# Infrared remote-control spider toy

**Who and why**
- Children from 8 up who want to startle friends and family. It must pass for a live spider at a glance and seem to run on its legs.
- We are a toy brand without a factory. A contract maker will build it, so nothing may depend on hand fitting.

**What it does**
- Runs forward and turns on command from an infrared remote. One turning direction is enough.
- Runs at 0.3 m/s or more on a hard floor, and obeys from 5 m.
- Eyes glow while it is on.
- Three sets can play in one room.
- Runs for about ten minutes on a set of cells, of a kind sold in any supermarket.

**Size and mass**
- Spider, with its legs moving: at most 185 mm across, 130 mm long and 45 mm high.
- Remote: at most 65 x 40 x 22 mm, for one hand.
- Both together, with cells: at most 75 g.

**Handling**
- A hand leaning on the middle of its back: 50 N.
- Fangs, power switch and remote control surface: 15 N.
- Cells thrown against their lid in a fall: 50 N.
- Held by one foot and shaken: 1 N upward at the foot.

**Where it is used**
- Indoors, on hard floors and tables, over joints and crumbs up to 1 mm high.

**Rules**
- IEC 62115 for electric toys: cells open only with a tool, and the lid's screw, once undone, stays with the lid or the toy.

**Volume and cost**
- 200,000 sets a year.
- Factory price of the boxed set, cells included: at most 4.50 US dollars.

# The design

## What the brief asks of the drive

With 16 mm wheels, 0.3 m/s needs 358 rpm at the axle. The spider should weigh about 45 g, or 0.44 N, so rolling takes little. Handling is harsher than running: 50 N on the back is over a hundred times the toy's weight.

## Legs that mime, wheels that run

| Choice | Option | At the brief's limits | Result |
|---|---|---|---|
| Running | Legs that walk | A foot 80 mm out, swinging ±5°, steps 14 mm; two steps a cycle at 7.5 Hz give 0.21 m/s, and the feet must also lift | Too slow |
| | Hidden wheels, moving legs | Speed depends on wheels and gears alone | Taken |
| Steering | Two motors | Both starting on button cells (about 12 Ω) get 0.14 A each, against 0.23 A for one; a second gear train costs money | Lost |
| | One reversible motor and a ratchet | Turns one way only, which the brief allows | Taken |
| Cells | Three AAA in each unit | Six weigh about 69 g of the 75 g allowed | Too heavy |
| | Three LR44 in each unit | Six weigh 12 g; supermarkets sell them | Taken |

The price limit settles the steering: a moulded ratchet and pawl replace a motor, a gear train and a second driver.

## One motor, two motions

The right wheel is pressed on the axle. The left wheel runs free on it. Forward, a two-armed ratchet on the axle drives teeth inside the left wheel, while a pawl on the gear case clicks over teeth outside it. In reverse the pawl holds the left wheel, the ratchet slips and the right wheel backs. The spider turns right about its left wheel. The nose wheel is hard and round-edged, so that it skids.

The motor is a 6 x 15.2 mm coreless type. The cells feed an estimated 70 mA to the motor and 10 mA to boards and eyes, which leaves 4.5 − 0.08 × 12 = 3.5 V. The motor then turns at about 18,800 rpm. Three stages, 24/8 × 28/8 × 32/8 = 42:1, give 448 rpm and 0.38 m/s.

Torque at the axle is 0.07 mNm × 42 × 0.57 = 1.7 mNm running, and about 7 mNm stalled. For a turn, suppose a third of the weight rests on the nose wheel, 42 mm ahead of the axle, with friction of 0.3. The right wheel, on a 24 mm track, then needs 0.15 × 0.3 × 42/24 × 8 = 0.6 mNm. The slipping ratchet adds an estimated 0.4 to 0.8 mNm, and the legs, at under 1 N on a 0.7 mm throw, less than 0.7 mNm. That can use up the running torque, so the motor may slow in a turn, but it is far from stalling.

## Eight legs from one eccentric

A left and a right leg form one piece on a central post, so four pivots serve eight legs. An eccentric of 0.7 mm throw on the right wheel's hub moves a slider. Each pair has a pin 8 mm from its pivot, on alternate sides, so neighbours swing opposite ways by asin(0.7/8) = 5°.

The pivots stand 5.2 mm apart. Where the 2.6 mm thighs begin, 11 mm out, two neighbours close by 1.9 mm and leave 0.7 mm. With all play used up, an estimated 0.15 mm remains.

The feet must not drag. A hub with 0.1 mm of play over its 4.7 mm height leans 1.2°. The lowest foot hangs 2.6 mm up. Its lowest point, 67 mm from the pivot, drops 1.4 mm, and the hub settles by up to 0.1 mm, so about 1.1 mm stays clear on a level floor.

One newton at the farthest foot, 74 mm from the root, puts 74 N·mm on about 4.5 mm³: 16 MPa, against about 30 for polypropylene at yield. The 2.6 mm post is worse off. The 84 N·mm that bend it would give 49 MPa in ABS, which is past yield. A keeper above the hubs and the slider below them therefore catch a pair that tips too far. How much bending they leave to the post must be worked out.

## Surviving a hand

Of 50 N on the middle of the back, 10 mm ahead of the axle, 38 N reaches the axle, or 19 N a wheel. Beside the right bearing the axle is 1.3 mm thick and the wheel's middle is 4 mm away: 76 N·mm on 0.216 mm³ is 352 MPa. Boron steel tempered to 34 HRC yields at roughly 900 MPa.

If a hand rolls the toy backward, the tyre should slip on its rim before the pawl buckles. Both limits are estimates, to be measured before release.

## Materials and processes at 200,000 sets

| Pieces | Material | Process | What it asks of the shape |
|---|---|---|---|
| Shell, chassis, fangs, gear case, keeper, door, remote housings and pad | ABS | Injection moulding | Walls of 1.2 to 1.4 mm mostly, draft, openings that run to the seam |
| Leg pairs | PP | Injection moulding | Parting along the legs' curve, knees cored from below |
| Slider, wheels, axle gear | Acetal | Injection moulding | Gates clear of running faces |
| Pinion, cluster gears, ratchet, pawl | PA6 | Injection moulding | Teeth in one mould half |
| Eyes | Clear PC | Injection moulding | Beads in a polished half |
| Axle, nose pin | Steel wire | Cold heading | Steps that fall from the head |
| Cell contacts | Spring steel | Stamping | One strip, leaf slit free |
| Tyres, key mat | Natural rubber, silicone | Pressed and cured | Shut mould |
| Circuit boards | FR4 | Etched, parts reflowed | Holes for screws, pegs and leads |

Bought parts are the motor, its O-ring, gear pins, switches, receiver, emitters, carbon pills, cells and screws.

## Signal, light and wires

The receiver's 5 mm lens stands through the abdomen, high on the back, where a remote held in the hand can reach it. Two side-view LEDs in the head light the eyes. A three-position switch on the remote sets the channel. The spider has none, so its firmware must learn the channel; how is still to be specified.

The spider has seven leads. All end on parts carried by the chassis, so the shell lifts off without unsoldering. The power switch breaks the positive lead.

## Assembly without fitting by hand

1. Press the pinion on the motor against a 1.0 mm gauge. Slide the left wheel on the axle, then press the ratchet against the axle's shoulder.
2. Stake the pawl on the left case half; close gears, axle and motor between the halves; press on the right wheel until its closed hub meets the axle's tip.
3. Fit nose wheel, power switch and cell contacts to the chassis, then screw in the gearbox. Drop in slider, legs, keeper and eye board.
4. Solder the leads, screw down the main board and close the shell with four screws from below.
5. Fit cells and door. Each lid's screw has a 1.2 mm neck running in a 1.4 mm hole, which its 1.7 mm thread cannot leave by itself.

For service, one screw opens each cell bay and four open the spider.

## Check against the brief

| Target | Verdict |
|---|---|
| Spider 185 x 130 x 45 mm | Met: about 166 x 115 x 39 mm with swing and play |
| Remote 65 x 40 x 22 mm | Met: 55 x 36 x 19 mm with the switch knob and the pad rocked |
| 75 g | Met: 63 g, estimated |
| 0.3 m/s | To be tested; 0.38 m/s worked out |
| Ten minutes, 5 m, three channels, glowing eyes | To be tested |
| Forward and turn | To be tested, above all the ratchet's slip |
| Passes for a live spider | To be tested on onlookers |
| 1 mm crumbs | To be tested: about 1.1 mm under the lowest foot, 1.5 mm under the nose fork. A crumb under the left wheel lowers that foot by about 2.8 mm, onto the floor, so it must first be raised by about 2 mm |
| 50 N on the back | To be tested; axle at 352 MPa |
| 15 N on fangs, switch and control | To be tested; a push at a fang's tip is worst: 15 N × 7.4 mm on its 2.4 mm peg is 82 MPa, past yield, so the peg must grow unless the stalk's face proves to share the load |
| 50 N on the cell lid | To be tested; spider's door at about 18 MPa (208 N·mm on 11.6 mm³), remote's cover not yet worked out |
| 1 N at a foot | To be tested; leg at 16 MPa, post helped by keeper and slider |
| Captive lid screws, tool to open | Tool: met, one screw a lid. Captive: 1.7 mm thread behind a 1.4 mm hole, its hold to be tested, like the rest of IEC 62115 |
| No hand fitting | To be tested in the first build |
| 4.50 dollars | Not costed, which must be done before tooling; one motor, moulded steering and small cells serve it |

Weak spots that remain: slim leg roots reach yield if 1 N acts sideways at a foot (74 N·mm on about 2.4 mm³ is 31 MPa), though PP then bends before it snaps, and the brief asks for 1 N upward only. Legs may touch once their pivots wear, so the wear over the toy's life has to be set against the 0.15 mm left. The spider cannot turn left.

design.py (build123d, millimetres) builds the pieces and their assembly, and ends with product, the parts list, where each made piece names the folder of its shop programs. Its other words: bodies: what moves as one, the first standing still; joins: how the copies of a body hold; joints: a tree, each at 0 in the pose drawn; holds_by: the pair that keeps a setting, or hand, or load; loose: taken away before the rest moves; stops: copies that meet at the end of a range; loops: pins that close a linkage; couples: gears, screws, belts and cables; rolls: how it runs on the floor; cables: drawn only; order: each copy with the way it comes from, and how far; show: about six seconds of the product at work; along: threaded on before the wire is fixed; bends: pressed aside as the other moves; yearly: how many are made in a year; spec: the ratings, loads, sizes and flows of such a product; turn: leaves its place by turning; drives: what moves each axis; tolerances: datums, sizes and fits that matter, by piece. Part 1 of 2:

FILE: design.py
"""An infrared remote-control toy on hidden wheels, with its remote. The head points to -y, its left is +x."""
import math
from bisect import bisect
from functools import cache

from build123d import *


UP, DOWN, LEFT, RIGHT, BACK, AHEAD = (0, 0, 1), (0, 0, -1), (1, 0, 0), (-1, 0, 0), (0, 1, 0), (0, -1, 0)

# Mouldings
WALL = 1.4
FLOOR = 1.2
RIB = 1.1
DRAFT = 1.0
PLAY = 0.2  # between moulded pieces that pass each other
RUN, CLOSE = 0.1, 0.05  # play of pivots and guides, and of the gears and the pawl on their pins
TIGHT = 0.06  # interference of press fits
GLUE_GAP = 0.06
GATE_ROOM = 0.5  # left free over a gate, for what stands of it once it is cut
LEAD_IN, SMALL_LEAD, PRESS_LEAD = 0.3, 0.15, 0.1  # a chamfer's length; how far it opens a bore with a thin wall, and a press bore

# Tapping screws
SCREW_D, PILOT_D, CLEAR_D, BOSS_D = 1.7, 1.35, 2.0, 3.6
WELL_D, TOWER_D, SOCKET_DEPTH = 3.8, 5.8, 1.2
# The screws of both cell lids are captive (IEC 62115): the thread is driven once through a hole of KEEP_D, in which the neck then runs free
CAPTIVE_L, CAPTIVE_THREAD, CAPTIVE_GRIP, NECK_D, KEEP_D = 10, 4.5, 4.1, 1.2, 1.4

# Body
BELLY_Z, SEAM_Z, BELLY_EDGE = 3.6, 13, 2.0
FLOOR_Z = BELLY_Z + FLOOR
ABDOMEN_AT, ABDOMEN = (0, 37, 9), (25, 27.2, 29.1)  # centre and half axes
HEAD_AT, HEAD = (0, -0.1, 12), (9.2, 15.6, 20.8)
THORAX_PLAN = [(0, -16.3), (4.5, -16.1), (8.2, -14.6), (10, -11), (11.4, -5), (13.3, 4), (15, 12), (15, 18), (10.5, 24), (0, 26)]
THORAX_ROWS = [(13, -16.3, 26, 1), (15.5, -14.9, 25.7, 0.985), (18, -12.4, 25.2, 0.955), (20.7, -8.8, 24.4, 0.9), (23.2, -4.4, 23.2, 0.81),
               (25.3, 0.4, 21.8, 0.67), (26.8, 5.4, 20, 0.47), (27.5, 10, 18, 0.2)]  # height, front, back, share of the width
GROOVE_W, GROOVE_DEPTH = 0.5, 0.3
FLANK_GROOVES = [(-5.8, 14), (-1.2, 14), (4.2, 24)]  # y at the head's side, sweep toward the tail
SPINE_GROOVE = (3.2, 10, 18)  # from the head to the abdomen: x and y of its start, spread
CROWN_GROOVE = [(0, 14), (7.5, 18), (11, 22.7), (14.4, 29), (16.5, 39), (14.8, 48), (9, 55.5), (0, 58.5)]
WINDOW_Y, WINDOW_Z, WINDOW_X = (-8.6, 15.5), (9.5, 18.2), 8
HIND_WINDOW_Y, HIND_WINDOW_Z = (10, 19.3), 19.6  # the shell's notch behind each hind thigh
JAWS = [(2.7, -14.6, (2.0, 4.6, 4.6)), (0, -15.6, (0.9, 2.8, 3.0))]  # x, y, half axes
CHEEK = (5.9, -12.2, (2.0, 2.7, 5.3))  # the knob over each fang's stalk
BROW_HOLE_Y, BROW_HOLE_D, BROW_SINK_D, BROW_SINK_Z = -11.3, 1.4, 2.6, 24.6
DOME_Y, DOME_D, DOME_H, DOME_TOP_Z = 28, 5, 8.6, 38  # the receiver's own lens
FANG_X, STALK_Y, STALK_D, FANG_PEG_D, FANG_PEG = 6.9, (-13, -18.6), (4.8, 4), 2.4, 2.7
FANG, FANG_AT, FANG_LEAN = (2.2, 2.2, 4.9), (0, -3, -2.9), 22  # from the stalk's end
EYE_AT, EYE_SLANT, EYE_LID_H = (6.9, -6.5), 8, 1.2
BEADS = [(0, 3.2, 22.4), (3, 3.4, 24.2), (7.8, 2.4, 26.2)]  # along the strip, diameter, top
SHELL_SCREWS = [(5.3, -10.6, 7.6, 17.5), (16.2, 48, 14.5, 24.8)]  # x, y, head's seat, end of the pilot

# Legs
PIVOT_Y, PIVOT_PITCH = -5, 5.2
PIVOTS = [PIVOT_Y + k * PIVOT_PITCH for k in range(4)]
ROOT_Z, ANKLE = 14.45, 0.37  # the ankle's place from knee to tip
# Each pair, from its pivot: x of the root, knee (x, y), tip (x, y), heights of knee, ankle and tip on the left and on the right
LEG_PAIRS = [(10.5, (30, -18.5), (70, -38), (27.5, 14.5, 9.5), (28, 10, 4.8)),  # the low foot stays off the floor when its pair leans
             (10.8, (34.5, -7.9), (80.5, -25.5), (30, 17, 11), (31.5, 17, 13.5)),
             (11.4, (33, 2.5), (75, 16), (33, 15.5, 9.5), (32.5, 14, 7)),
             (10.9, (30, 10.8), (74, 35), (32, 12.5, 6.5), (34.5, 18.5, 13))]
BAR, BAR_H = [(0.6, 3.5), (5, 3.2), (8.6, 2.7)], 4.4  # the crossbar runs from the hub into each thigh: x and width
# Rows of a limb: share of its length, share of its rise, width, height
THIGH = [(0, 0, 2.6, 4.4), (0.15, 0.06, 2.8, 4.7), (0.42, 0.35, 4.1, 6), (0.8, 0.85, 5.4, 7.2), (1, 1, 5.9, 7.5)]
SHIN = [(0.24, 0.16, 5.6, 7.7), (0.6, 0.58, 4.6, 6.9), (0.88, 0.89, 3.7, 5.3), (1, 1, 3.8, 5.2)]
FOOT = [(-0.04, -0.2, 3.1, 4.4), (0.2, 0.76, 3.1, 3.6), (0.55, 1.15, 2.8, 2.85), (0.88, 1.07, 2.1, 2.15), (0.98, 1.01, 1.5, 1.55), (1, 1, 0.9, 0.95)]
KNEE_FLESH, KNEE_SLOT_W = 4.0, 1.7  # the knee is cored out from below
POST_D, PEDESTAL_D, HUB_D, HUB_Z = 2.5, 3.6, 4.7, (12.1, 16.8)
LEG_ARM, LEG_PIN_D = 8, 2
SLIDER_Z, SLIDER_X, RAIL_X, FORK_X, FORK_FOOT_Z, PRONG, ARM_TOP_Z = (10.8, 12), 9.2, 5, (-9.9, -8.5), 6.4, 2.2, 14.2
RAIL_Y = (-8.2, 21.5)  # the slider's rails also stiffen the tub between its windows
KEEPER_Z, KEEPER_W, KEEPER_END, KEEPER_PEG_D, EYE_BOARD_Z = (16.9, 18.2), 8.8, 1.9, 1.5, 19.2
STAKE_PEG_D, STAKE = 1.4, (2.4, 0.5)
KEEPER_PEGS = [PIVOT_Y + k * PIVOT_PITCH for k in (0.5, 2.5)]

# Drive
MODULE, SHIFT, BACKLASH, PINION_TIP_R = 0.3, 0.35, 0.04, 1.55
PINION_TEETH, CROWN_TEETH, COMPOUND_TEETH, AXLE_TEETH = 8, 24, 28, 32
RATIO = CROWN_TEETH * COMPOUND_TEETH * AXLE_TEETH / PINION_TEETH**3
WHEEL_D, WHEEL_W, TRACK, RIM_D, RIM_BEAD = 16, 3, 24, 13, 0.5
AXLE_Y, AXLE_Z, AXLE_HEAD = 32, WHEEL_D / 2, (3.8, 0.8)
# The axle steps down from its head: under the left wheel; ratchet and left bearing; gear and right bearing; right wheel
JOURNAL_D, RATCHET_SEAT_D, GEAR_SEAT_D, WHEEL_SEAT_D = 2.5, 2, 1.6, 1.3
JOURNAL_BORE, RATCHET_BORE, GEAR_BORE, WHEEL_BORE = JOURNAL_D + RUN, RATCHET_SEAT_D - TIGHT, GEAR_SEAT_D - TIGHT, WHEEL_SEAT_D - TIGHT
WHEEL_X = (TRACK / 2 - WHEEL_W / 2, TRACK / 2 + WHEEL_W / 2)
TRAIN_ANGLE = 30
COMPOUND_Y = AXLE_Y + MODULE * (PINION_TEETH + AXLE_TEETH) / 2 * math.cos(math.radians(TRAIN_ANGLE))
COMPOUND_Z = AXLE_Z + MODULE * (PINION_TEETH + AXLE_TEETH) / 2 * math.sin(math.radians(TRAIN_ANGLE))
MOTOR_Z = COMPOUND_Z + MODULE * (PINION_TEETH + COMPOUND_TEETH) / 2
MOTOR_Y, MOTOR_D, MOTOR_L, SHAFT_D, SHAFT_L = AXLE_Y - 0.4, 6, 15.2, 0.8, 3.2
PINION_L, PINION_HUB, PINION_GAP, PINION_ROOM_D, GEAR_W, PIN_D, PIN_L = 1.7, (1.7, 0.5), 1, 4, 1.4, 1, 8
PINION_BORE, PIN_BORE, PIN_SEAT = SHAFT_D - 0.05, PIN_D + CLOSE, PIN_D + 0.01
CROWN_R, CROWN_X = (3.4, 4.2), (1.0, 1.7, 2.4)  # tips, roots, back
ROOM_X, CASE_X, HUB_X, FLANGE_X, CASE_WALL, WHEEL_CAP = 2.9, 4.4, 2.8, 1.3, 0.9, 0.9
AXLE_GEAR_X, THRUST_RING = -2.5, (3.6, 4.6)  # the gear's gated face, and the case's ring that it runs against: inside, outside
THRUST_PEG, GATE_PAD = (2, 1.2), (2.7, 1.7)  # beside the crown and compound gears, and on the left wheel's hub: from the axis, diameter
GEAR_ROOMS = [(AXLE_Y, AXLE_Z, 5.2), (COMPOUND_Y, COMPOUND_Z, 4.65), (COMPOUND_Y, MOTOR_Z, 4.55)]
CASE_SCREWS = [(AXLE_Y - 8.2, AXLE_Z + 2.2), (AXLE_Y - 3.5, MOTOR_Z + 6)]
RING_Y, RING_CORD, RING_GROOVE, BOARD_REST_Y = MOTOR_Y - 12.1, 1, (0.8, 1.3), AXLE_Y + 1.4
CASE_LUGS, LUG_Z = {1: (6.8, RING_Y), -1: (-7.2, 40)}, (12.6, 15)
THROW, ECCENTRIC_D, ECCENTRIC_X, CRANK = 0.7, 5, -8.1, 53  # the crank's angle from upright, toward the tail
STROKE = THROW * math.sin(math.radians(CRANK))
SWING, FULL_SWING = (math.degrees(math.asin(s / LEG_ARM)) for s in (STROKE, THROW))
DRUM_X, RATCHET_X, RATCHET_HUB, PAWL_X = (7.1, 9.8), (8.7, 9.7), (6.8, 3.7), (8.6, 10.1)  # the hub: its end, its diameter
INNER_TEETH, INNER_R, OUTER_TEETH, OUTER_R = 8, (4.1, 4.4), 12, (5.6, 6.2)
DRUM_NOSE = (4.7, 5.2)  # radii at which the cones begin that bend the ratchet's arms in and lift the pawl
ARM_T, ARM_SET, PAWL_SET = 0.6, 0.15, 0.2  # the leaves' thickness, and the preloads of the ratchet's arms and of the pawl
ARM_GAP = 0.2  # between the ratchet's arms and the crests of the inner teeth
PAWL_LEAF_L, PAWL_FINGER_T, PAWL_TAPERS, PAWL_FILLET = 3.9, 1.5, (2, 1), 1  # the finger tapers toward its tip and toward the leaf
PAWL_TURN, PAWL_EYE_D, PAWL_HEAD = 360 / OUTER_TEETH, 3.2, (2.2, 0.45)  # its tip lies one tooth ahead of the wheel's top
PAWL_PEGS = [(11.6, 6.9), (11.6, 1.9)]  # from the axle: along the leaf, and out toward its tip
NOSE_Y, NOSE_D, NOSE_W, NOSE_LUG_X, NOSE_PIN_HEAD, NOSE_SEAT = -10.2, 6, 1.6, (1.2, 3), (1.7, 0.45), PIN_D - 0.015

# Cells, switch and boards
CELL_D, CELL_H = 11.6, 5.4  # IEC 60086 LR44, the largest; the lowest is 5.0
VOLTS = 3 * 1.5
BAY_Y, BAY_Z, BAY_X, BAY_R = 50.6, 11.3, 9.7, 6
DOOR_T, DOOR_SCREW, DOOR_SINK, DOOR_EAR = 1.8, (0, 59.5), 0.5, (13, 4.8)  # the ear's width at its root and round the screw
TONGUE_X, TONGUE = 5.3, (5, 1.4, 1.4)  # width, reach, thickness
STRIP, CONTACT_W, CONTACT_V, TAB_W, TAB_V, TAB_SLOT = 0.2, 6, (-5.7, 5.2), 2.4, 9, 0.26
GUIDE_X, GUIDE_LIP, BARB = 8.4, 0.6, [(0, -3), (0.35, -4.2), (0, -4.2)]  # the barb: out from the plate's edge, along it
LEAF_W, LEAF_ROOT, LEAF_LIP, LEAF_ANGLES, LEAF_SLIT, BEND_R, SOLDER_HOLE = 3, -4.6, 0.6, (10.5, -35), 0.5, 0.8, (1.5, 7.8)
LEAF_FREE = 8  # degrees that the leaf stands further out when free: 1 mm, which gives 2.5 N on the highest cells and 1 N on the lowest
LEAF_RISE = BAY_X - STRIP - 1.5 * CELL_H + 0.02
LEAF_L = (LEAF_RISE - (2 * BEND_R + STRIP) * (1 - math.cos(math.radians(LEAF_ANGLES[0])))) / math.sin(math.radians(LEAF_ANGLES[0]))
LEAF_BENDS = [abs(math.radians(a)) * (BEND_R + 0.43 * STRIP) for a in LEAF_ANGLES]
LEAF_END = LEAF_ROOT + sum(LEAF_BENDS) + LEAF_L + LEAF_LIP  # in the flat
SWITCH_AT, SWITCH, SWITCH_TRAVEL, SWITCH_PITCH, KNOB_L = (-18, 35), (3.7, 8.6, 3.5), 2, 2.5, 2
BOARD_T, BOARD_Z, BOARD_Y, BOARD, BOARD_SCREW = 0.8, 26, 37, (22, 25), (8, 46.8)
WIRE_D, WIRE_HOLE_D, LEAD_HOLE_D = 0.6, 0.6, 0.9
MAIN_WIRES = {"plus": (-9.2, 1.6), "minus": (9.2, 3.8), "motor a": (-9.2, -10.6), "motor b": (-9.2, -7.8), "eye a": (9.2, -10.6), "eye b": (9.2, -7.8)}
EYE_BOARD_Y, EYE_BOARD, EYE_WIRES = 3.2, (7, 17), [(1.6, 6.8), (-1.6, 6.8)]

# Remote, about its own middle, with its front toward +y
REMOTE_AT, REMOTE_TURN = (100, 72, 0), 80
REMOTE, REMOTE_SIDE, REMOTE_CORNER = (35, 55), 18.3, 7
REMOTE_SEAM, DECK_Z, HOOD_Z, HOOD_IN, COVER_Z = 6.7, 11, 15.6, 3.4, 18
# The cover's bevel up to its U-shaped flat: height, and how far the sides, the end and the corners are drawn in
COVER_ROWS = [(14.2, 0.2, 0.2, 0), (16.5, 0.6, 2.4, 3.5), (COVER_Z, 1.5, 5.6, 7)]
PAD_X, PAD_Y, PAD_Z, PIP_D, PIP_Y, PIP_PITCH = 12.6, (1.5, 22), (12.8, 17), 1.4, 3.7, (4.6, 3.9)
PIP_ROWS = [(-2, 0, 2), (-1, 1), (-2, 0, 2), (-1, 1), (0,)]
PAD_WALL, PAD_AXIS_Z, PAD_PIN_D, PAD_ROCK = 1.7, 13.2, 1.6, 8
PAD_STOP_X, PAD_STOP_W, PAD_STOP_Z = 10, 3, (11, 12.6)
PAD_POSTS, PAD_POST_D = (2.4, 22.1), 2.2
KEY_X, KEY_Y, KEY_H, MAT, MAT_NUB_D = 6, 11.5, 3.6, (20, 7.6, 0.8), 1.4
KEY_GAP, KEY_PRELOAD, PILL = 0.65, 0.2, (2, 0.4)
EMITTER_X, EMITTER_TIP_Y, EMITTER_LEAD_Y, LEAD_PITCH = 6.2, 27.4, 19, 2.54
CHANNEL_AT, CHANNEL, CHANNEL_TRAVEL = (-14.2, 0.6), (2.6, 9.7, 1.5), 1.5
REMOTE_BAY_Y, REMOTE_BAY_Z, REMOTE_SCREW, COVER_SCREW_Y, COVER_TONGUE_X = -13.8, 10.6, (8.5, -3.3), -22.6, 5.2
COVER_TOWER_Z = DECK_Z + CAPTIVE_GRIP - CAPTIVE_L + FLOOR
SPIDER_BAY, REMOTE_BAY = (BAY_Y, BAY_Z), (REMOTE_BAY_Y, REMOTE_BAY_Z)
REMOTE_BOARD_Z, REMOTE_BOARD = 4, (15.6, -6.2, 15.5, 11, 20.6)  # half width, back, end of the side, half width and y of the front
REMOTE_WIRES = [(4, -4.4), (-4, -4.4)]  # minus, plus


# ---------------------------------------------------------------- shapes that many pieces use

def lean(length, angle=DRAFT):
    return abs(length) * math.tan(math.radians(angle))


def polar(r, angle):
    return r * math.cos(math.radians(angle)), r * math.sin(math.radians(angle))


def peg(a, b, d, draft=DRAFT):
    """A round boss or core from its root a to its free end b, where it is d across."""
    way = Vector(b) - Vector(a)
    if not draft:
        return Solid.make_cylinder(d / 2, way.length, Plane(a, z_dir=way))
    return Solid.make_cone(d / 2 + lean(way.length, draft), d / 2, way.length, Plane(a, z_dir=way))


def post(x, y, root, end, d, draft=DRAFT):
    return peg((x, y, root), (x, y, end), d, draft)


def lead_in(mouth, inward, d, by=LEAD_IN):
    """The chamfer that is cut from a bore's mouth, which it opens by so much a side."""
    return Solid.make_cone(d / 2 + by, d / 2 - by / 6, LEAD_IN * 7 / 6, Plane(mouth, z_dir=inward))


def block(xs, ys, root, end, draft=DRAFT):
    """An upright rib or core from the height root to its free end, where it has the sizes xs and ys."""
    (x0, x1), (y0, y1) = sorted(xs), sorted(ys)
    return Solid.make_loft([Wire.make_polygon([(x0 - g, y0 - g, z), (x1 + g, y0 - g, z), (x1 + g, y1 + g, z), (x0 - g, y1 + g, z)])
                            for z, g in ((root, lean(end - root, draft)), (end, 0))], ruled=True)


def about(middle, half):
    return middle - half, middle + half


def egg(centre, axes, inset=0):
    """An ellipsoid with its poles along y."""
    ball = Solid.make_sphere(1, Plane((0, 0, 0), x_dir=(0, 0, -1), z_dir=(0, 1, 0)))
    a, b, c = (v - inset for v in axes)
    return ball.transform_geometry(Matrix([[a, 0, 0, centre[0]], [0, b, 0, centre[1]], [0, 0, c, centre[2]], [0, 0, 0, 1]]))


def ring(half, z):
    """A smooth closed outline through points on its left half, which begin and end on the middle line."""
    points = [(x, y, z) for x, y in half[::-1]] + [(-x, y, z) for x, y in half[1:-1]]
    return Wire([Edge.make_spline(points, periodic=True, parameters=list(range(len(points) + 1)))])


def eased(rows, places):
    """Rows at the given places (first column), on curves through the given rows that never overshoot them."""
    rates = [[(v - u) / (b[0] - a[0]) for u, v in zip(a, b)] for a, b in zip(rows, rows[1:])]
    slopes = [rates[0], *([2 * p * q / (p + q) if p * q > 0 else 0 for p, q in zip(a, b)] for a, b in zip(rates, rates[1:])), rates[-1]]
    out = []
    for place in places:
        k = min(max(bisect([r[0] for r in rows], place) - 1, 0), len(rows) - 2)
        h = rows[k + 1][0] - rows[k][0]
        t = (place - rows[k][0]) / h
        out.append([(1 + 2 * t) * (1 - t) ** 2 * a + t * (1 - t) ** 2 * h * p + t * t * (3 - 2 * t) * b + t * t * (t - 1) * h * q
                    for a, b, p, q in zip(rows[k], rows[k + 1], slopes[k], slopes[k + 1])])
    return out


def steps(a, b, count):
    return [a + (b - a) * k / count for k in range(count + 1)]


# ---------------------------------------------------------------- the skin

def thorax_outline(z, front, back, share, inset=0):
    y0, y1 = THORAX_PLAN[0][1], THORAX_PLAN[-1][1]
    plan = [Vector(x * share, front + (y - y0) * (back - front) / (y1 - y0)) for x, y in THORAX_PLAN]
    inward = [Vector(0, 1), *((b - a).normalized().rotate(Axis.Z, 90) for a, b in zip(plan, plan[2:])), Vector(0, -1)]
    return ring([tuple(p + n * inset)[:2] for p, n in zip(plan, inward)], z)


@cache
def thorax(inset=0):
    """The thorax above the seam; with an inset, the room in it, which runs on below the seam."""
    top = THORAX_ROWS[-1][0]
    half = max(x for x, _ in THORAX_PLAN)
    rows = [(SEAM_Z - 2, THORAX_ROWS[0][1] - 0.6, THORAX_ROWS[0][2] + 0.1, 1.006), *THORAX_ROWS]
    return Solid.make_loft([thorax_outline(z - inset * max(z - SEAM_Z, 0) / (top - SEAM_Z), front + inset * 1.15, back - inset, share * (1 - inset * 1.2 / half))
                            for z, front, back, share in rows])


@cache
def back(inset=0):
    """Abdomen, thorax and head as one body."""
    return egg(ABDOMEN_AT, ABDOMEN, inset).fuse(thorax(inset), egg(HEAD_AT, HEAD, inset))


def above_seam():
    return block((-40, 40), (-30, 80), SEAM_Z, 50, 0)


@cache
def face_parts():
    """The upper halves of the jaws and of the fangs' stalks."""
    parts = [egg((side * x, y, SEAM_Z - 0.4), axes) for x, y, axes in JAWS for side in ((1, -1) if x else (1,))]
    parts += [Solid.make_cone(STALK_D[0] / 2, STALK_D[1] / 2, STALK_Y[0] - STALK_Y[1], Plane((side * FANG_X, STALK_Y[0], SEAM_Z), x_dir=(0, 0, -1), z_dir=(0, -1, 0))) for side in (1, -1)]
    return [part & above_seam() for part in parts]


def fang_seats():
    return [Solid.make_cylinder((FANG_PEG_D + GLUE_GAP) / 2, 1 + FANG_PEG + GATE_ROOM, Plane((side * FANG_X, STALK_Y[1] - 1, SEAM_Z), x_dir=(1, 0, 0), z_dir=(0, 1, 0))) for side in (1, -1)]


@cache
def tub(inset=0):
    """The lower body; with an inset, the room in it, which runs on above the seam."""
    share = math.sqrt(1 - ((SEAM_Z - ABDOMEN_AT[2]) / ABDOMEN[2]) ** 2)
    floor, edge = BELLY_Z + inset * FLOOR / WALL, BELLY_EDGE - inset
    rows = [(floor + edge * (1 - math.cos(t)), edge * (1 - math.sin(t))) for t in map(math.radians, (0, 20, 40, 60, 80))]
    wall = [rows[-1], (SEAM_Z + bool(inset), 0)]
    sinks = lambda z, by: inset + by + lean(SEAM_Z - min(z, SEAM_Z), 1.5)
    oval = lambda z, by: Wire([Edge.make_ellipse(ABDOMEN[1] * share - sinks(z, by), ABDOMEN[0] * share - sinks(z, by), Plane((0, ABDOMEN_AT[1], z), x_dir=(0, -1, 0), z_dir=(0, 0, 1)))])
    chest = lambda z, by: thorax_outline(z, *THORAX_ROWS[0][1:], sinks(z, by))
    halves = [Solid.make_loft([outline(*r) for r in rows]).fuse(Solid.make_loft([outline(*r) for r in wall], ruled=True)) for outline in (oval, chest)]
    return halves[0].fuse(halves[1])


def windows(root, end):
    """The long openings in the flanks, through which the legs leave."""
    return [block((side * WINDOW_X, side * 20), WINDOW_Y, root, end, 3) for side in (1, -1)]


def upper_windows():
    hind = [block((side * WINDOW_X, side * 20), HIND_WINDOW_Y, SEAM_Z, HIND_WINDOW_Z, 3) for side in (1, -1)]
    return [*windows(SEAM_Z - 1, WINDOW_Z[1]), *hind]


def eye_place(side):
    return Location((side * EYE_AT[0], EYE_AT[1], WINDOW_Z[1]), (0, 0, -side * EYE_SLANT))


def beads(grow):
    """The two front beads stand on one foot, the third apart."""
    with BuildPart() as row:
        for along, d, top in BEADS:
            with BuildSketch(Pos(0, along, 0)):
                Circle(d / 2 + grow)
            extrude(amount=top + grow - WINDOW_Z[1], taper=0.5)
            fillet(row.edges(Select.LAST).group_by(Axis.Z)[-1], 0.45 * d + grow)
        add(block(about(0, BEADS[0][1] / 2 - 0.15 + grow), (BEADS[0][0], BEADS[1][0]), 0, BEADS[0][2] - 1.2 + grow - WINDOW_Z[1], 0.5))
    return row.part


def eye_sockets():
    return [solid for side in (1, -1) for solid in (eye_place(side) * beads(GLUE_GAP / 2)).solids()]


def eye_lids():
    # Under the front beads the shell ends in a land, not in a feather edge
    return [block((side * 0.9, side * 3), (-0.9, BEADS[1][0] + 0.9), 20, EYE_LID_H, 0.6).moved(eye_place(side)) for side in (1, -1)]


def eye_flange(grow):
    with BuildSketch() as flange:
        SlotCenterPoint((0, (BEADS[-1][0] + 1.2) / 2), (0, 1.2), BEADS[1][1] + 0.4 + 2 * grow)
        Circle(BEADS[0][1] / 2 + 0.1 + grow)
    return flange.sketch


def eye_room(side):
    """The way up to an eye strip's seat."""
    return extrude(eye_place(side) * eye_flange(0.1), WINDOW_Z[1] - SEAM_Z, dir=(0, 0, -1), mode=Mode.PRIVATE)


def dome_hole():
    return post(0, DOME_Y, 40, 32, DOME_D + 0.3, 0.6)


def shell_screws():
    return [(side * x, y, seat, end) for x, y, seat, end in SHELL_SCREWS for side in (1, -1)]


@cache
def grooves():
    with BuildPart() as crown:
        with BuildSketch(Plane.XY.offset(24)):
            add(Face(ring(CROWN_GROOVE, 0)))
            add(Face(ring([(max(x - GROOVE_W, 0), y + GROOVE_W * (ABDOMEN_AT[1] - y) / 20) for x, y in CROWN_GROOVE], 0)), mode=Mode.SUBTRACT)
        extrude(amount=12)
        add([egg(ABDOMEN_AT, ABDOMEN, GROOVE_DEPTH), thorax()], mode=Mode.SUBTRACT)
    with BuildPart() as flanks:
        for side in (1, -1):
            for y, sweep_back in FLANK_GROOVES:
                add(block((0, 12), about(0, GROOVE_W / 2), WINDOW_Z[1] - 1, 31, 0).moved(Location((side * 6, y, 0), (0, 0, 90 - side * (90 - sweep_back)))))
            x, y, spread = SPINE_GROOVE
            add(block(about(0, GROOVE_W / 2), (0, 10), 24, 31, 0).moved(Location((side * x, y, 0), (0, 0, -side * spread))))
        add([thorax(GROOVE_DEPTH), egg(HEAD_AT, HEAD, -0.2), egg(ABDOMEN_AT, ABDOMEN, -0.2)], mode=Mode.SUBTRACT)
    return [*crown.solids(), *flanks.solids()]


@cache
def make_shell():
    with BuildPart() as inside:  # screw bosses, the eyes' seats, two posts over the leg keeper and a rib over the power switch
        for x, y, seat, _ in shell_screws():
            add(post(x, y, 34, seat + FLOOR, BOSS_D, 0.5))
        for side in (1, -1):
            with BuildSketch(eye_place(side)):
                SlotCenterPoint((0, BEADS[-1][0] / 2), (0, 0), BEADS[1][1] + 2)
                split(bisect_by=Plane.YZ.offset(side * 0.4), keep=Keep.TOP if side > 0 else Keep.BOTTOM)  # open toward the LEDs
            extrude(amount=10, taper=-DRAFT)
        add([post(0, y, 34, EYE_BOARD_Z + BOARD_T + STAKE[1] + PLAY, 1.6, 0.6) for y in KEEPER_PEGS])
        add(post(0, BROW_HOLE_Y, 30, BROW_SINK_Z - 2, BROW_SINK_D + 1.8))
        add(block((SWITCH_AT[0] - 4.8, SWITCH_AT[0] - 0.7), about(SWITCH_AT[1], 0.5), 28, FLOOR_Z + SWITCH[2] + 0.15, 0.6))
        add(back(WALL / 2).fuse(block((-21, 21), (-14, 60), 5, SEAM_Z + 0.5, 0)), mode=Mode.INTERSECT)
    with BuildPart() as shell:
        add(back() & above_seam())
        add(grooves(), mode=Mode.SUBTRACT)
        add(face_parts())
        add([egg((side * CHEEK[0], CHEEK[1], SEAM_Z - 0.4), CHEEK[2]) & above_seam() for side in (1, -1)])
        add(back(WALL), mode=Mode.SUBTRACT)
        add(inside.part)
        add([*upper_windows(), *fang_seats()], mode=Mode.SUBTRACT)
        add([*eye_sockets(), *eye_lids(), eye_room(1), eye_room(-1)], mode=Mode.SUBTRACT)
        add(dome_hole(), mode=Mode.SUBTRACT)
        add([post(0, BROW_HOLE_Y, 30, 20, BROW_HOLE_D), post(0, BROW_HOLE_Y, 30, BROW_SINK_Z, BROW_SINK_D, 3)], mode=Mode.SUBTRACT)
        add([post(x, y, seat, end, PILOT_D - 0.1, 0.5) for x, y, seat, end in shell_screws()], mode=Mode.SUBTRACT)
    return shell.part


@cache
def make_fang():
    with BuildPart() as fang:
        add(egg((0, 0, 0), (FANG[0], FANG[2], FANG[1])).moved(Location(FANG_AT, (90 - FANG_LEAN, 0, 0))))
        add(peg((0, -2.1, 0), (0, 0, 0), STALK_D[1] - 0.8, 0))
        add(peg((0, 0, 0), (0, FANG_PEG, 0), FANG_PEG_D, 0))
    return fang.part


@cache
def make_eyes():
    """Three clear beads on a strip, which lies under their holes."""
    with BuildPart() as eyes:
        with BuildSketch():
            add(eye_flange(0))
        extrude(amount=-RIB)
        add(beads(0))
    return eyes.part


# ---------------------------------------------------------------- legs

def leg_rows(pair, side):
    """A leg's own frame (x from root to tip, y level), and its upper and lower rows: along, across, z, width, height."""
    root_x, knee, tip, *heights = LEG_PAIRS[pair]
    knee_z, ankle_z, tip_z = heights[side < 0]
    root, knee, tip = Vector(side * root_x, 0), Vector(side * knee[0], knee[1]), Vector(side * tip[0], tip[1])
    ankle = knee + (tip - knee) * ANKLE
    frame = Plane(root, x_dir=tip - root, z_dir=(0, 0, 1))

    def limb(rows, a, b, z0, z1):
        return [(*tuple(frame.to_local_coords(a + (b - a) * t))[:2], z0 + (z1 - z0) * rise, w, h) for t, rise, w, h in rows]

    bar = [(*tuple(frame.to_local_coords(Vector(side * x, 0)))[:2], ROOT_Z, w / abs(frame.x_dir.X), BAR_H) for x, w in BAR]
    upper = bar + limb(THIGH, root, knee, ROOT_Z, knee_z) + limb(SHIN, knee, ankle, knee_z, ankle_z)
    lower = limb(FOOT, ankle, tip, ankle_z, tip_z)
    shin = eased(upper, [lower[0][0]])[0]
    lower[0] = (*shin[:3], *lower[0][3:])
    ends = [r[0] for r in lower[-3:]]
    return frame, eased(upper, steps(upper[0][0], upper[-1][0], 28)), eased(lower, [*steps(lower[0][0], ends[0], 9), (ends[0] + ends[1]) / 2, *ends[1:]])


def limb_through(frame, rows):
    return Solid.make_loft([Wire([Edge.make_ellipse(h / 2, w / 2, Plane(frame.from_local_coords((u, v, z)), x_dir=(0, 0, 1), z_dir=frame.x_dir))]) for u, v, z, w, h in rows])


def knee_slot(frame, rows):
    thick = [r for r in rows if r[0] > 0 and r[3] > 3.9]
    knee = max(thick, key=lambda r: r[2])
    k = thick.index(knee)
    stations = [(thick[0], -0.8), *((r, r[4] - KNEE_FLESH) for r in (thick[k - 4], thick[k - 1], knee, thick[k + 1], thick[k + 3])), (thick[-1], -0.8)]
    top, foot = KNEE_SLOT_W / 2, KNEE_SLOT_W / 2 + lean(9, 2)
    return Solid.make_loft([Wire.make_polygon([frame.from_local_coords((u, v + dv, z - h / 2 + deep - dz)) for dv, dz in ((top, 0), (-top, 0), (-foot, 9), (foot, 9))])
                            for (u, v, z, _, h), deep in stations], ruled=True)


def leg_pair(pair):
    """A left and a right leg, each one limb from the hub to the ankle, and a pin for the slider. The hub's bore has the post's taper."""
    with BuildPart() as legs:
        add(post(0, 0, *HUB_Z, HUB_D, 0).rotate(Axis.Z, 90))
        for side in (1, -1):
            frame, upper, lower = leg_rows(pair, side)
            add([limb_through(frame, upper), limb_through(frame, lower)])
            add(knee_slot(frame, upper), mode=Mode.SUBTRACT)
        add(post(LEG_ARM * (-1) ** pair, 0, ROOT_Z, SLIDER_Z[0] - 0.6, LEG_PIN_D, 0))
        chamfer(legs.edges(Select.LAST).group_by(Axis.Z)[0], LEAD_IN)
        add([post(0, 0, HUB_Z[0] - 1, KEEPER_Z[0], POST_D + RUN, 0.6), lead_in((0, 0, HUB_Z[0]), UP, POST_D + 2 * RUN, SMALL_LEAD)], mode=Mode.SUBTRACT)
    return legs.part


@cache
def make_front_legs():
    return leg_pair(0)


@cache
def make_second_legs():
    return leg_pair(1)


@cache
def make_third_legs():
    return leg_pair(2)


@cache
def make_hind_legs():
    return leg_pair(3)


@cache
def make_slider():
    """Runs along the leg posts. Its fork takes the eccentric, its notches the pins of the leg pairs."""
    z0, z1 = SLIDER_Z
    reach = PIVOTS[-1] - PIVOTS[0] + PEDESTAL_D + 2 * THROW + 0.3
    gap = (ECCENTRIC_D + RUN) / 2
    end = AXLE_Y + gap + PRONG + 0.1
    with BuildPart() as slider:
        with BuildSketch(Plane.XY.offset(z0)):
            with Locations((0, (PIVOTS[0] + PIVOTS[-1]) / 2)):
                RectangleRounded(2 * SLIDER_X, PIVOTS[-1] - PIVOTS[0] + 4.6, 0.6)
                SlotOverall(reach + 2, PEDESTAL_D + 2.6, rotation=90)
            Polygon((-SLIDER_X, PIVOTS[-1] + 1.2), (FORK_X[0], PIVOTS[-1] + 5), (FORK_X[0], end), (FORK_X[1], end),
                    (FORK_X[1], AXLE_Y - 5), (-RAIL_X + 0.4, PIVOTS[-1] + 1.2), align=None)
            with Locations((0, (PIVOTS[0] + PIVOTS[-1]) / 2)):
                SlotOverall(reach, PEDESTAL_D + RUN + 0.02, rotation=90, mode=Mode.SUBTRACT)
            with Locations([((-1) ** k * (LEG_ARM + 1), y) for k, y in enumerate(PIVOTS)]):
                SlotOverall(4.6, LEG_PIN_D + 0.08, mode=Mode.SUBTRACT)
        extrude(amount=z1 - z0)
        add(block(FORK_X, (PIVOTS[-1] + 5, end), z1, ARM_TOP_Z, 0))
        add(block(about(sum(FORK_X) / 2, 0.6), about(AXLE_Y, gap + PRONG), z0, FORK_FOOT_Z, 0.6))
        arch = AXLE_Z + THROW + gap + PLAY
        add(block(about(sum(FORK_X) / 2, 2), about(AXLE_Y, gap - lean(arch - AXLE_Z, 0.6)), FORK_FOOT_Z - 1, arch, 0.6), mode=Mode.SUBTRACT)
        chamfer(slider.edges().group_by(Axis.Z)[0].filter_by(Axis.X).sort_by(Axis.Y)[1:3], LEAD_IN)
    return slider.part


@cache
def make_leg_keeper(staked=True):
    """Lies on the posts' shoulders, under two posts of the shell. A leg that is pressed hard meets it and the slider, which spares its post.
    Its two pegs are melted over the eye board."""
    board_top = EYE_BOARD_Z + BOARD_T
    with BuildPart() as keeper:
        with BuildSketch(Plane.XY.offset(KEEPER_Z[0])):
            with Locations((0, (PIVOTS[0] + PIVOTS[-1]) / 2)):
                RectangleRounded(KEEPER_W, PIVOTS[-1] - PIVOTS[0] + 2 * KEEPER_END, 1)
            with Locations([(0, y) for y in PIVOTS]):
                Circle((KEEPER_PEG_D + RUN) / 2, mode=Mode.SUBTRACT)
        extrude(amount=KEEPER_Z[1] - KEEPER_Z[0])
        add([lead_in((0, y, KEEPER_Z[0]), UP, KEEPER_PEG_D + RUN, SMALL_LEAD) for y in PIVOTS], mode=Mode.SUBTRACT)
        for y in KEEPER_PEGS:
            add([post(0, y, KEEPER_Z[1], EYE_BOARD_Z, STAKE[0]), post(0, y, EYE_BOARD_Z, board_top, STAKE_PEG_D, 0)])
            add(post(0, y, board_top, board_top + STAKE[1], STAKE[0], 0) if staked else post(0, y, board_top, board_top + STAKE[1] * (STAKE[0] / STAKE_PEG_D) ** 2, STAKE_PEG_D, 0))
    return keeper.part


# ---------------------------------------------------------------- chassis and cell bay

def trough(bay, mouth, grow=0):
    """The room of three LR44 cells in a row, open toward the height mouth, with a grooved guide for a contact at each end; with grow, its walls."""
    y, z = bay
    way, r = math.copysign(1, mouth - z), BAY_R + grow
    plan = [(about(0, BAY_X + grow), 10)] if grow else [(about(0, GUIDE_X), 10), (about(0, BAY_X), CONTACT_W / 2 - GUIDE_LIP),
                                                         *(((side * BAY_X, side * (BAY_X - TAB_SLOT)), CONTACT_W / 2 + 0.05) for side in (1, -1))]
    first, *others = (block(xs, about(y, half), mouth + way, z - way * (r + 0.1), 0.6) for xs, half in plan)
    with BuildPart() as room:
        with BuildSketch(Plane.YZ):
            with BuildLine():
                ThreePointArc((y - r, z), (y, z - way * r), (y + r, z))
                Polyline((y + r, z), (y + r + lean(mouth - z), mouth), (y - r - lean(mouth - z), mouth), (y - r, z))
            make_face()
        extrude(amount=BAY_X + 3, both=True)
        add(first.fuse(*others) if others else first, mode=Mode.INTERSECT)
    return room.part


def tab_slots(bay, way):
    y, z = bay
    return [block((side * BAY_X, side * (BAY_X - TAB_SLOT)), about(y, TAB_W / 2 + 0.05), z + way * 5, z + way * 8, 0) for side in (1, -1)]


DOOR_Y, DOOR_TOP = about(BAY_Y, BAY_R + 1), BELLY_Z + DOOR_T
TONGUE_TOP = FLOOR_Z + RUN + TONGUE[2]
DOOR_SEAT_Z = BELLY_Z + DOOR_SINK


def door_outline(grow):
    root, tip = (w / 2 for w in DOOR_EAR)
    with BuildSketch() as outline:
        with Locations((0, BAY_Y)):
            RectangleRounded(2 * (BAY_X + 1), DOOR_Y[1] - DOOR_Y[0], 0.8)
        Polygon((-root, DOOR_Y[1]), (root, DOOR_Y[1]), (tip, DOOR_SCREW[1] + tip), (-tip, DOOR_SCREW[1] + tip), align=None)
        fillet(outline.vertices().group_by(Axis.Y)[-1], 2)
        if grow:
            offset(amount=grow)
    return outline.sketch


def tongue_rooms(ahead):
    """The openings for the door's tongues: in the recess, or ahead of it, over the floor."""
    edge = DOOR_Y[0] - PLAY
    ys, foot = ((edge - TONGUE[1], edge), FLOOR_Z) if ahead else ((edge, edge + 2.2), BELLY_Z)
    return [block(about(side * TONGUE_X, TONGUE[0] / 2 + 0.3), ys, foot, TONGUE_TOP + 0.8, 0) for side in (1, -1)]


@cache
def make_chassis():
    with BuildPart() as corners:
        add([block((side * SHELL_SCREWS[0][0], side * 14), (-20, SHELL_SCREWS[0][1] + 1.5), BELLY_Z, SHELL_SCREWS[0][2] + FLOOR) for side in (1, -1)])
        add(tub(WALL / 2), mode=Mode.INTERSECT)
    with BuildPart() as chassis:
        add(tub())
        add([part.mirror(Plane.XY.offset(SEAM_Z)) for part in face_parts()])
        add(tub(WALL), mode=Mode.SUBTRACT)
        add([*windows(SEAM_Z + 1, WINDOW_Z[0]), *fang_seats()], mode=Mode.SUBTRACT)

        # Towers for the shell's screws, leg posts, the slider's rails and the gear case's bosses
        root = FLOOR_Z - 0.3
        add(corners.part)
        add([post(x, y, root, seat + FLOOR + SOCKET_DEPTH, TOWER_D) for x, y, seat, _ in shell_screws()])
        for y in PIVOTS:
            add([post(0, y, root, HUB_Z[0] - RUN, PEDESTAL_D), post(0, y, HUB_Z[0] - RUN, KEEPER_Z[0], POST_D, 0.6), post(0, y, KEEPER_Z[0], KEEPER_Z[1], KEEPER_PEG_D, 0)])
            chamfer(chassis.edges(Select.LAST).group_by(Axis.Z)[-1], LEAD_IN)
        add([block(about(side * RAIL_X, RIB / 2), RAIL_Y, root, SLIDER_Z[0] - 0.1) for side in (1, -1)])
        add([post(x, y, root, LUG_Z[0], BOSS_D) for x, y in CASE_LUGS.values()])

        # Cell bay with the door's recess and webs to the rear towers, the board's posts, and the switch's nest
        with BuildSketch(Plane.XY.offset(root)):
            add(door_outline(PLAY + RIB))
        extrude(amount=DOOR_TOP + FLOOR - root)
        add([trough(SPIDER_BAY, root, RIB), post(*DOOR_SCREW, root, DOOR_SEAT_Z + CAPTIVE_L + 1.7, BOSS_D + PLAY, 0.6)])
        add([block((side * (BAY_X + RIB / 2), side * (SHELL_SCREWS[1][0] - WELL_D / 2)), about(SHELL_SCREWS[1][1], RIB / 2), root, SEAM_Z - 1) for side in (1, -1)])
        add([post(side * BOARD_SCREW[0], BOARD_SCREW[1], BAY_Z, BOARD_Z, BOSS_D, 0.6) for side in (1, -1)])
        add(block(about(SWITCH_AT[0], SWITCH[0] / 2 + FLOOR), about(SWITCH_AT[1], SWITCH[1] / 2 + FLOOR), root, FLOOR_Z + 2.6))
        with BuildSketch(Plane.XY.offset(BELLY_Z)):
            add(door_outline(PLAY))
        extrude(amount=DOOR_T, mode=Mode.SUBTRACT)
        add([trough(SPIDER_BAY, BELLY_Z), *tab_slots(SPIDER_BAY, 1)], mode=Mode.SUBTRACT)
        add([*tongue_rooms(False), *tongue_rooms(True)], mode=Mode.SUBTRACT)
        add(block(about(SWITCH_AT[0], (SWITCH[0] + PLAY) / 2), about(SWITCH_AT[1], (SWITCH[1] + PLAY) / 2), FLOOR_Z + 3, FLOOR_Z, 0), mode=Mode.SUBTRACT)

        # The nose wheel's fork with a groove for its pin's head, and the floor's openings
        for side in (1, -1):
            with BuildSketch(Plane.YZ.offset(side * NOSE_LUG_X[0])):
                with Locations((NOSE_Y, NOSE_D / 2)):
                    Circle(1.5)
                    Rectangle(3, 1.2, align=(Align.CENTER, Align.MIN))
            extrude(amount=side * (NOSE_LUG_X[1] - NOSE_LUG_X[0]))
        add(peg((-4, NOSE_Y, NOSE_D / 2), (4, NOSE_Y, NOSE_D / 2), NOSE_SEAT, 0), mode=Mode.SUBTRACT)
        add(block((NOSE_LUG_X[1], 12), about(NOSE_Y, NOSE_PIN_HEAD[0] / 2), BELLY_Z - 1, (NOSE_D + NOSE_PIN_HEAD[0]) / 2 + RUN, 0), mode=Mode.SUBTRACT)
        slots = [(about(0, NOSE_LUG_X[0]), about(NOSE_Y, NOSE_D / 2 + 0.3)), (about(0, CASE_X + PLAY), about(AXLE_Y, 5.6)),
                 ((DRUM_X[0] - 0.3, WHEEL_X[0]), about(AXLE_Y, 5.7)), ((-WHEEL_X[0], ECCENTRIC_X + 0.5), about(AXLE_Y, ECCENTRIC_D / 2)),
                 *(((side * (WHEEL_X[0] - 0.4), side * (WHEEL_X[1] + 0.5)), about(AXLE_Y, WHEEL_D / 2 - 0.1)) for side in (1, -1)),
                 (about(SWITCH_AT[0], 1.1), about(SWITCH_AT[1], SWITCH_TRAVEL / 2 + 1.2))]
        add([block(xs, ys, BELLY_Z - 2.5, FLOOR_Z + 0.01, 0) for xs, ys in slots], mode=Mode.SUBTRACT)

        # Screw holes
        for x, y, seat, _ in shell_screws():
            add([post(x, y, BELLY_Z - 1, seat, WELL_D - 0.3, 0.6), post(x, y, seat - 1, seat + 2, CLEAR_D, 0), post(x, y, seat + 4, seat + FLOOR, BOSS_D + PLAY, 0),
                 lead_in((x, y, seat + FLOOR + SOCKET_DEPTH), DOWN, BOSS_D + PLAY)], mode=Mode.SUBTRACT)
        add([post(x, y, LUG_Z[0] + 1, LUG_Z[0] - 6, PILOT_D - 0.1, 0.6) for x, y in CASE_LUGS.values()], mode=Mode.SUBTRACT)
        add([post(side * BOARD_SCREW[0], BOARD_SCREW[1], BOARD_Z + 1, BOARD_Z - 7, PILOT_D - 0.1, 0.6) for side in (1, -1)], mode=Mode.SUBTRACT)
        tip = DOOR_SEAT_Z + CAPTIVE_L
        add([post(*DOOR_SCREW, BELLY_Z, tip - CAPTIVE_GRIP, CLEAR_D, 0.6), post(*DOOR_SCREW, BELLY_Z, tip + 0.6, PILOT_D - 0.1, 0.6)], mode=Mode.SUBTRACT)
    return chassis.part


@cache
def make_door():
    """Hooks over the floor by two tongues, and takes a screw to open, which stays in its ear."""
    with BuildPart() as door:
        with BuildSketch(Plane.XY.offset(BELLY_Z)):
            add(door_outline(0))
            with Locations(DOOR_SCREW):
                Circle(KEEP_D / 2, mode=Mode.SUBTRACT)
        extrude(amount=DOOR_T)
        add(post(*DOOR_SCREW, BELLY_Z, DOOR_SEAT_Z, WELL_D - 0.4), mode=Mode.SUBTRACT)
        for xs in (about(side * TONGUE_X, TONGUE[0] / 2) for side in (1, -1)):
            add(block(xs, (DOOR_Y[0] - TONGUE[1], DOOR_Y[0] + DOOR_T), TONGUE_TOP - TONGUE[2], TONGUE_TOP, 0))
        chamfer(door.edges().group_by(Axis.Y)[0].filter_by(Axis.X).group_by(Axis.Z)[0], LEAD_IN)
    return door.part


def contact_outline():
    with BuildSketch() as outline:
        with Locations((0, sum(CONTACT_V) / 2)):
            RectangleRounded(CONTACT_W, CONTACT_V[1] - CONTACT_V[0], 0.5)
        with Locations((0, TAB_V - 3)):
            RectangleRounded(TAB_W, 6, 0.5)
        for side in (1, -1):
            Polygon(*[(side * (CONTACT_W / 2 + u), v) for u, v in BARB[::-side]], align=None)
    return outline.sketch

@cache
def make_contact():
    """A barbed plate with a solder tab; its lanced leaf presses on the end of the row of cells."""
    up, down = LEAF_ANGLES
    with BuildPart() as contact:
        with BuildSketch():
            add(contact_outline())
            with Locations((0, LEAF_ROOT - LEAF_SLIT)):
                Rectangle(LEAF_W + 2 * LEAF_SLIT, LEAF_END - LEAF_ROOT + 2 * LEAF_SLIT, align=(Align.CENTER, Align.MIN), mode=Mode.SUBTRACT)
            with Locations((0, SOLDER_HOLE[1])):
                Circle(SOLDER_HOLE[0] / 2, mode=Mode.SUBTRACT)
        extrude(amount=STRIP)
        r = BEND_R + STRIP / 2
        start = Vector(LEAF_ROOT, STRIP / 2)
        first = start + Vector(0, r)
        second = first + Vector(polar(r, up - 90)) + Vector(polar(LEAF_L, up)) + Vector(polar(r, up - 90))
        with BuildSketch(Plane.YZ):
            with BuildLine():
                ends = []
                for by in (STRIP / 2, -STRIP / 2):
                    a = [first + Vector(polar(r - by, t - 90)) for t in (0, up / 2, up)]
                    b = [second + Vector(polar(r + by, t + 90)) for t in (up, up + down / 2, up + down)]
                    ends.append((a[0] - Vector(LEAF_SLIT, 0), b[2] + Vector(polar(LEAF_LIP, up + down))))
                    Line(ends[-1][0], a[0])
                    ThreePointArc(*a)
                    Line(a[2], b[0])
                    ThreePointArc(*b)
                    Line(b[2], ends[-1][1])
                for pair in zip(*ends):
                    Line(*pair)
            make_face()
        extrude(amount=LEAF_W / 2, both=True)
    return contact.part


def contact_place(side, bay, way):
    """At one end of a trough, with the tab up (way 1) or down."""
    return Location(Plane((side * BAY_X, *bay), x_dir=(0, -side * way, 0), z_dir=(-side, 0, 0)))


def cell_places(bay):
    """The minus ends point to +x."""
    return [Location((k * CELL_H - 1.5 * CELL_H, *bay), (0, 90, 0)) for k in range(3)]


# ---------------------------------------------------------------- gearbox and wheels

def gear_outline(teeth, phase=0):
    """Involute teeth, the first at the angle phase. Pinions are shifted out, wheels in."""
    shift = SHIFT if teeth == PINION_TEETH else -SHIFT
    pitch, pressure = MODULE * teeth / 2, math.radians(20)
    base, root = pitch * math.cos(pressure), pitch + MODULE * (shift - 1.25)
    tip = PINION_TIP_R if teeth == PINION_TEETH else pitch + MODULE * (shift + 1)
    involute = lambda a: math.tan(a) - a
    thick = MODULE * (math.pi / 2 + 2 * shift * math.tan(pressure)) - BACKLASH
    half = lambda r: math.degrees(thick / 2 / pitch + involute(pressure) - involute(math.acos(min(base / r, 1))))
    flank, edges = steps(max(base, root), tip, 2), []
    for k in range(teeth):
        middle, after = phase + 360 * k / teeth, phase + 360 * (k + 1) / teeth
        for way in (-1, 1):
            edges.append(Edge.make_three_point_arc(*(polar(r, middle + way * half(r)) for r in flank)))
            if root < base:
                edges.append(Edge.make_line(*(polar(r, middle + way * half(r)) for r in (root, base))))
        edges.append(Edge.make_line(polar(tip, middle - half(tip)), polar(tip, middle + half(tip))))
        edges.append(Edge.make_line(polar(root, middle + half(root)), polar(root, after - half(root))))
    face = Face(Wire.combine(edges)[0])
    return face if face.normal_at().Z > 0 else -face


def disc(x0, x1, d, y=0, z=0, draft=0):
    return peg((x0, y, z), (x1, y, z), d, draft)


@cache
def make_pinion():
    """Pressed on against a gauge that lies on the motor's face, whatever the shaft's length."""
    length = PINION_L + PINION_HUB[1]
    with BuildPart() as pinion:
        with BuildSketch():
            add(gear_outline(PINION_TEETH))
        extrude(amount=PINION_L)
        add(post(0, 0, PINION_L, length, PINION_HUB[0], 0))
        add([post(0, 0, 0, length, PINION_BORE, 0), lead_in((0, 0, 0), UP, PINION_BORE, PRESS_LEAD)], mode=Mode.SUBTRACT)
    return pinion.part


@cache
def make_crown_gear():
    """Its gated back stands clear of the case, and runs against a peg."""
    tips, roots, rear = CROWN_X
    with BuildPart() as crown:
        add(disc(roots, rear, 2 * CROWN_R[1] + 0.2))
        with BuildSketch(Plane.YZ.offset(roots)):
            add(gear_outline(PINION_TEETH))
        extrude(amount=-roots - HUB_X)
        tooth = Solid.make_loft([Wire.make_polygon([(roots, r, -foot), (roots, r, foot), (tips, r, top), (tips, r, -top)])
                                 for r, foot, top in ((CROWN_R[0], 0.3, 0.1), (CROWN_R[1], 0.36, 0.07))], ruled=True)
        add([tooth.rotate(Axis.X, 360 * (k + 0.5) / CROWN_TEETH) for k in range(CROWN_TEETH)])
        add([disc(-ROOM_X, ROOM_X, PIN_BORE), lead_in((rear, 0, 0), RIGHT, PIN_BORE, SMALL_LEAD)], mode=Mode.SUBTRACT)
    return crown.part


@cache
def make_compound_gear():
    """Its gated hub ends short of the case; a peg of the case locates it by its face."""
    with BuildPart() as gear:
        with BuildSketch(Plane.YZ):
            add(gear_outline(COMPOUND_TEETH, 90 + 180 / COMPOUND_TEETH))
        extrude(amount=GEAR_W / 2, both=True)
        with BuildSketch(Plane.YZ.offset(-GEAR_W / 2)):
            add(gear_outline(PINION_TEETH, 180 + TRAIN_ANGLE))
        extrude(amount=GEAR_W / 2 - HUB_X)
        add(disc(GEAR_W / 2, HUB_X - GATE_ROOM, 2))
        add([disc(-ROOM_X, ROOM_X, PIN_BORE), lead_in((HUB_X - GATE_ROOM, 0, 0), RIGHT, PIN_BORE, PRESS_LEAD)], mode=Mode.SUBTRACT)
    return gear.part


@cache
def make_axle_gear():
    """Pressed against the axle's second shoulder; between the case's walls it locates the axle."""
    with BuildPart() as gear:
        with BuildSketch(Plane.YZ.offset(AXLE_GEAR_X)):
            add(gear_outline(AXLE_TEETH, TRAIN_ANGLE + 180 / AXLE_TEETH))
        extrude(amount=GEAR_W)
        add(disc(AXLE_GEAR_X + GEAR_W, HUB_X, 2.85, draft=0.6))
        add([disc(-ROOM_X, ROOM_X, GEAR_BORE), lead_in((HUB_X, 0, 0), RIGHT, GEAR_BORE, PRESS_LEAD)], mode=Mode.SUBTRACT)
    return gear.part


def headed_profile(tip, shank, head):
    """Half the section of a pointed wire along z, with its head on top. shank: from the tip on, each length's diameter, start and end."""
    first, neck = shank[0][0] / 2, shank[-1][2]
    r, top = head[0] / 2, neck + head[1]
    return [(0, tip), (first - 0.2, tip), *((d / 2, z) for d, *ends in shank for z in ends), (r, neck), (r, top - 0.2), (r - 0.2, top), (0, top)]


def headed(profile):
    with BuildPart() as pin:
        with BuildSketch(Plane.XZ):
            Polygon(*profile, align=None)
        revolve(axis=Axis.Z)
    return pin.part


POINT_L, AXLE_TIP = 0.35, WHEEL_CAP - WHEEL_X[1]
AXLE_SHANK = [(WHEEL_SEAT_D, AXLE_TIP + POINT_L, ECCENTRIC_X + RUN), (GEAR_SEAT_D, ECCENTRIC_X + 0.5, HUB_X),
              (RATCHET_SEAT_D, HUB_X, RATCHET_X[1]), (JOURNAL_D, RATCHET_X[1], WHEEL_X[1] + RUN)]
NOSE_PIN_SHANK = [(PIN_D, POINT_L - NOSE_LUG_X[1], NOSE_LUG_X[1])]
AXLE_PROFILE = headed_profile(AXLE_TIP, AXLE_SHANK, AXLE_HEAD)
NOSE_PIN_PROFILE = headed_profile(-NOSE_LUG_X[1], NOSE_PIN_SHANK, NOSE_PIN_HEAD)


@cache
def make_axle():
    """Its head keeps the left wheel on. Every bore passes clear over the knurls before its own seat, and every pressed part has a stop."""
    return headed(AXLE_PROFILE)


@cache
def make_nose_pin():
    """A knurl under its head holds it in the fork."""
    return headed(NOSE_PIN_PROFILE)


PAWL_PLACE = Location((0, AXLE_Y, AXLE_Z), (PAWL_TURN, 0, 0))


def case_half(side, staked=True):
    """One half of the gear case, from the parting at x = 0 toward that side. Screwed together, the halves squeeze the motor's O-ring by a fifth."""
    motor_back = MOTOR_Y - MOTOR_L
    along_motor = lambda y0, y1, d: Solid.make_cylinder(d / 2, y1 - y0, Plane((0, y0, MOTOR_Z), x_dir=(-side, 0, 0), z_dir=(0, 1, 0)))
    lug_x, lug_y = CASE_LUGS[side]
    boss_end, bore = (RATCHET_HUB[0] - GATE_ROOM - RUN, RATCHET_SEAT_D + RUN) if side > 0 else (ECCENTRIC_X + PLAY, GEAR_SEAT_D + RUN)
    mouth = boss_end if side > 0 else AXLE_GEAR_X - GATE_ROOM - RUN  # where the axle enters its bearing
    with BuildPart() as half:
        add([disc(0, side * CASE_X, 2 * (r + CASE_WALL), y, z, DRAFT) for y, z, r in GEAR_ROOMS])
        add([along_motor(motor_back - 1.2, COMPOUND_Y - 2, MOTOR_D + 2 * RIB), along_motor(*about(RING_Y, RING_GROOVE[1] / 2 + 1), MOTOR_D + 2 * RING_GROOVE[0] + 2)])
        with BuildSketch(Plane.YZ):
            with Locations((CASE_SCREWS[0][0] + 2.5, CASE_SCREWS[0][1] + 1.2)):
                RectangleRounded(9.4, 6.8, 2.2)
            with Locations((CASE_SCREWS[1][0], CASE_SCREWS[1][1] - 1.3)):
                RectangleRounded(4.4, 7, 1.2)
            with Locations((BOARD_REST_Y, BOARD_Z - 4)):  # carries the board's front
                RectangleRounded(2.4, 8, 0.6)
        extrude(amount=side * FLANGE_X)
        with BuildSketch(Plane.XY.offset(LUG_Z[0])):
            Polygon((0, lug_y - 2.4), (lug_x + side * 1.7, lug_y - 2.2), (lug_x + side * 1.7, lug_y + 2.2), (0, lug_y + 2.4), align=None)
            with Locations((lug_x + side * 2, lug_y)):
                SlotCenterToCenter(4, CLEAR_D - 0.1, mode=Mode.SUBTRACT)
        extrude(amount=LUG_Z[1] - LUG_Z[0], dir=(0, 0, 1))
        add(disc(side * ROOM_X, boss_end, bore + 2 * CASE_WALL, AXLE_Y, AXLE_Z, DRAFT))
        if side > 0:
            add([disc(0, CASE_X, BOSS_D, y, z, DRAFT) for y, z in CASE_SCREWS])
            with BuildSketch(PAWL_PLACE * Plane.YZ.offset(ROOM_X).location):
                SlotArc(Edge.make_line(*PAWL_PEGS), PAWL_HEAD[0] + 0.4)
            extrude(amount=PAWL_X[0] - ROOM_X, taper=DRAFT)
            d, high = PAWL_HEAD if staked else (STAKE_PEG_D, PAWL_HEAD[1] * (PAWL_HEAD[0] / STAKE_PEG_D) ** 2)
            add([PAWL_PLACE * part for at in PAWL_PEGS for part in (disc(*PAWL_X, STAKE_PEG_D, *at), disc(PAWL_X[1], PAWL_X[1] + high, d, *at))])
        add(block((0, -side * 10), (0, 50), 0, 30, 0), mode=Mode.SUBTRACT)
        add([disc(0, side * ROOM_X, 2 * r, y, z, DRAFT) for y, z, r in GEAR_ROOMS], mode=Mode.SUBTRACT)
        add([along_motor(motor_back - PLAY, MOTOR_Y, MOTOR_D + RUN), along_motor(motor_back - 2, motor_back, MOTOR_D - 1.6),
             along_motor(*about(RING_Y, RING_GROOVE[1] / 2), MOTOR_D + 2 * RING_GROOVE[0]),
             along_motor(MOTOR_Y, COMPOUND_Y - 1, PINION_ROOM_D)], mode=Mode.SUBTRACT)
        add(block((0, side * 2.6), (AXLE_Y - 3, MOTOR_Y), AXLE_Z + 4, MOTOR_Z - 1, 0), mode=Mode.SUBTRACT)
        if side > 0:
            add([disc(ROOM_X, face + RUN, THRUST_PEG[1], y, z - THRUST_PEG[0], DRAFT) for face, (y, z, _) in zip((GEAR_W / 2, CROWN_X[2]), GEAR_ROOMS[1:])])
        else:
            add(disc(-ROOM_X, AXLE_GEAR_X - RUN, THRUST_RING[1], AXLE_Y, AXLE_Z))
            add(disc(AXLE_GEAR_X, mouth, THRUST_RING[0], AXLE_Y, AXLE_Z), mode=Mode.SUBTRACT)
        add([disc(0, side * 10, bore, AXLE_Y, AXLE_Z), lead_in((mouth, AXLE_Y, AXLE_Z), RIGHT, bore, SMALL_LEAD)], mode=Mode.SUBTRACT)
        for y, z, _ in GEAR_ROOMS[1:]:  # blind seats, which trap the gear pins
            add(disc(side * ROOM_X, side * (PIN_L / 2 + RUN + 1), PIN_D + 2, y, z, DRAFT))
            add([disc(0, side * (PIN_L / 2 + RUN), PIN_SEAT, y, z), lead_in((side * ROOM_X, y, z), (side, 0, 0), PIN_SEAT, SMALL_LEAD)], mode=Mode.SUBTRACT)
        add([disc(0, side * 5, PILOT_D if side > 0 else CLEAR_D, y, z) for y, z in CASE_SCREWS], mode=Mode.SUBTRACT)
    return half.part
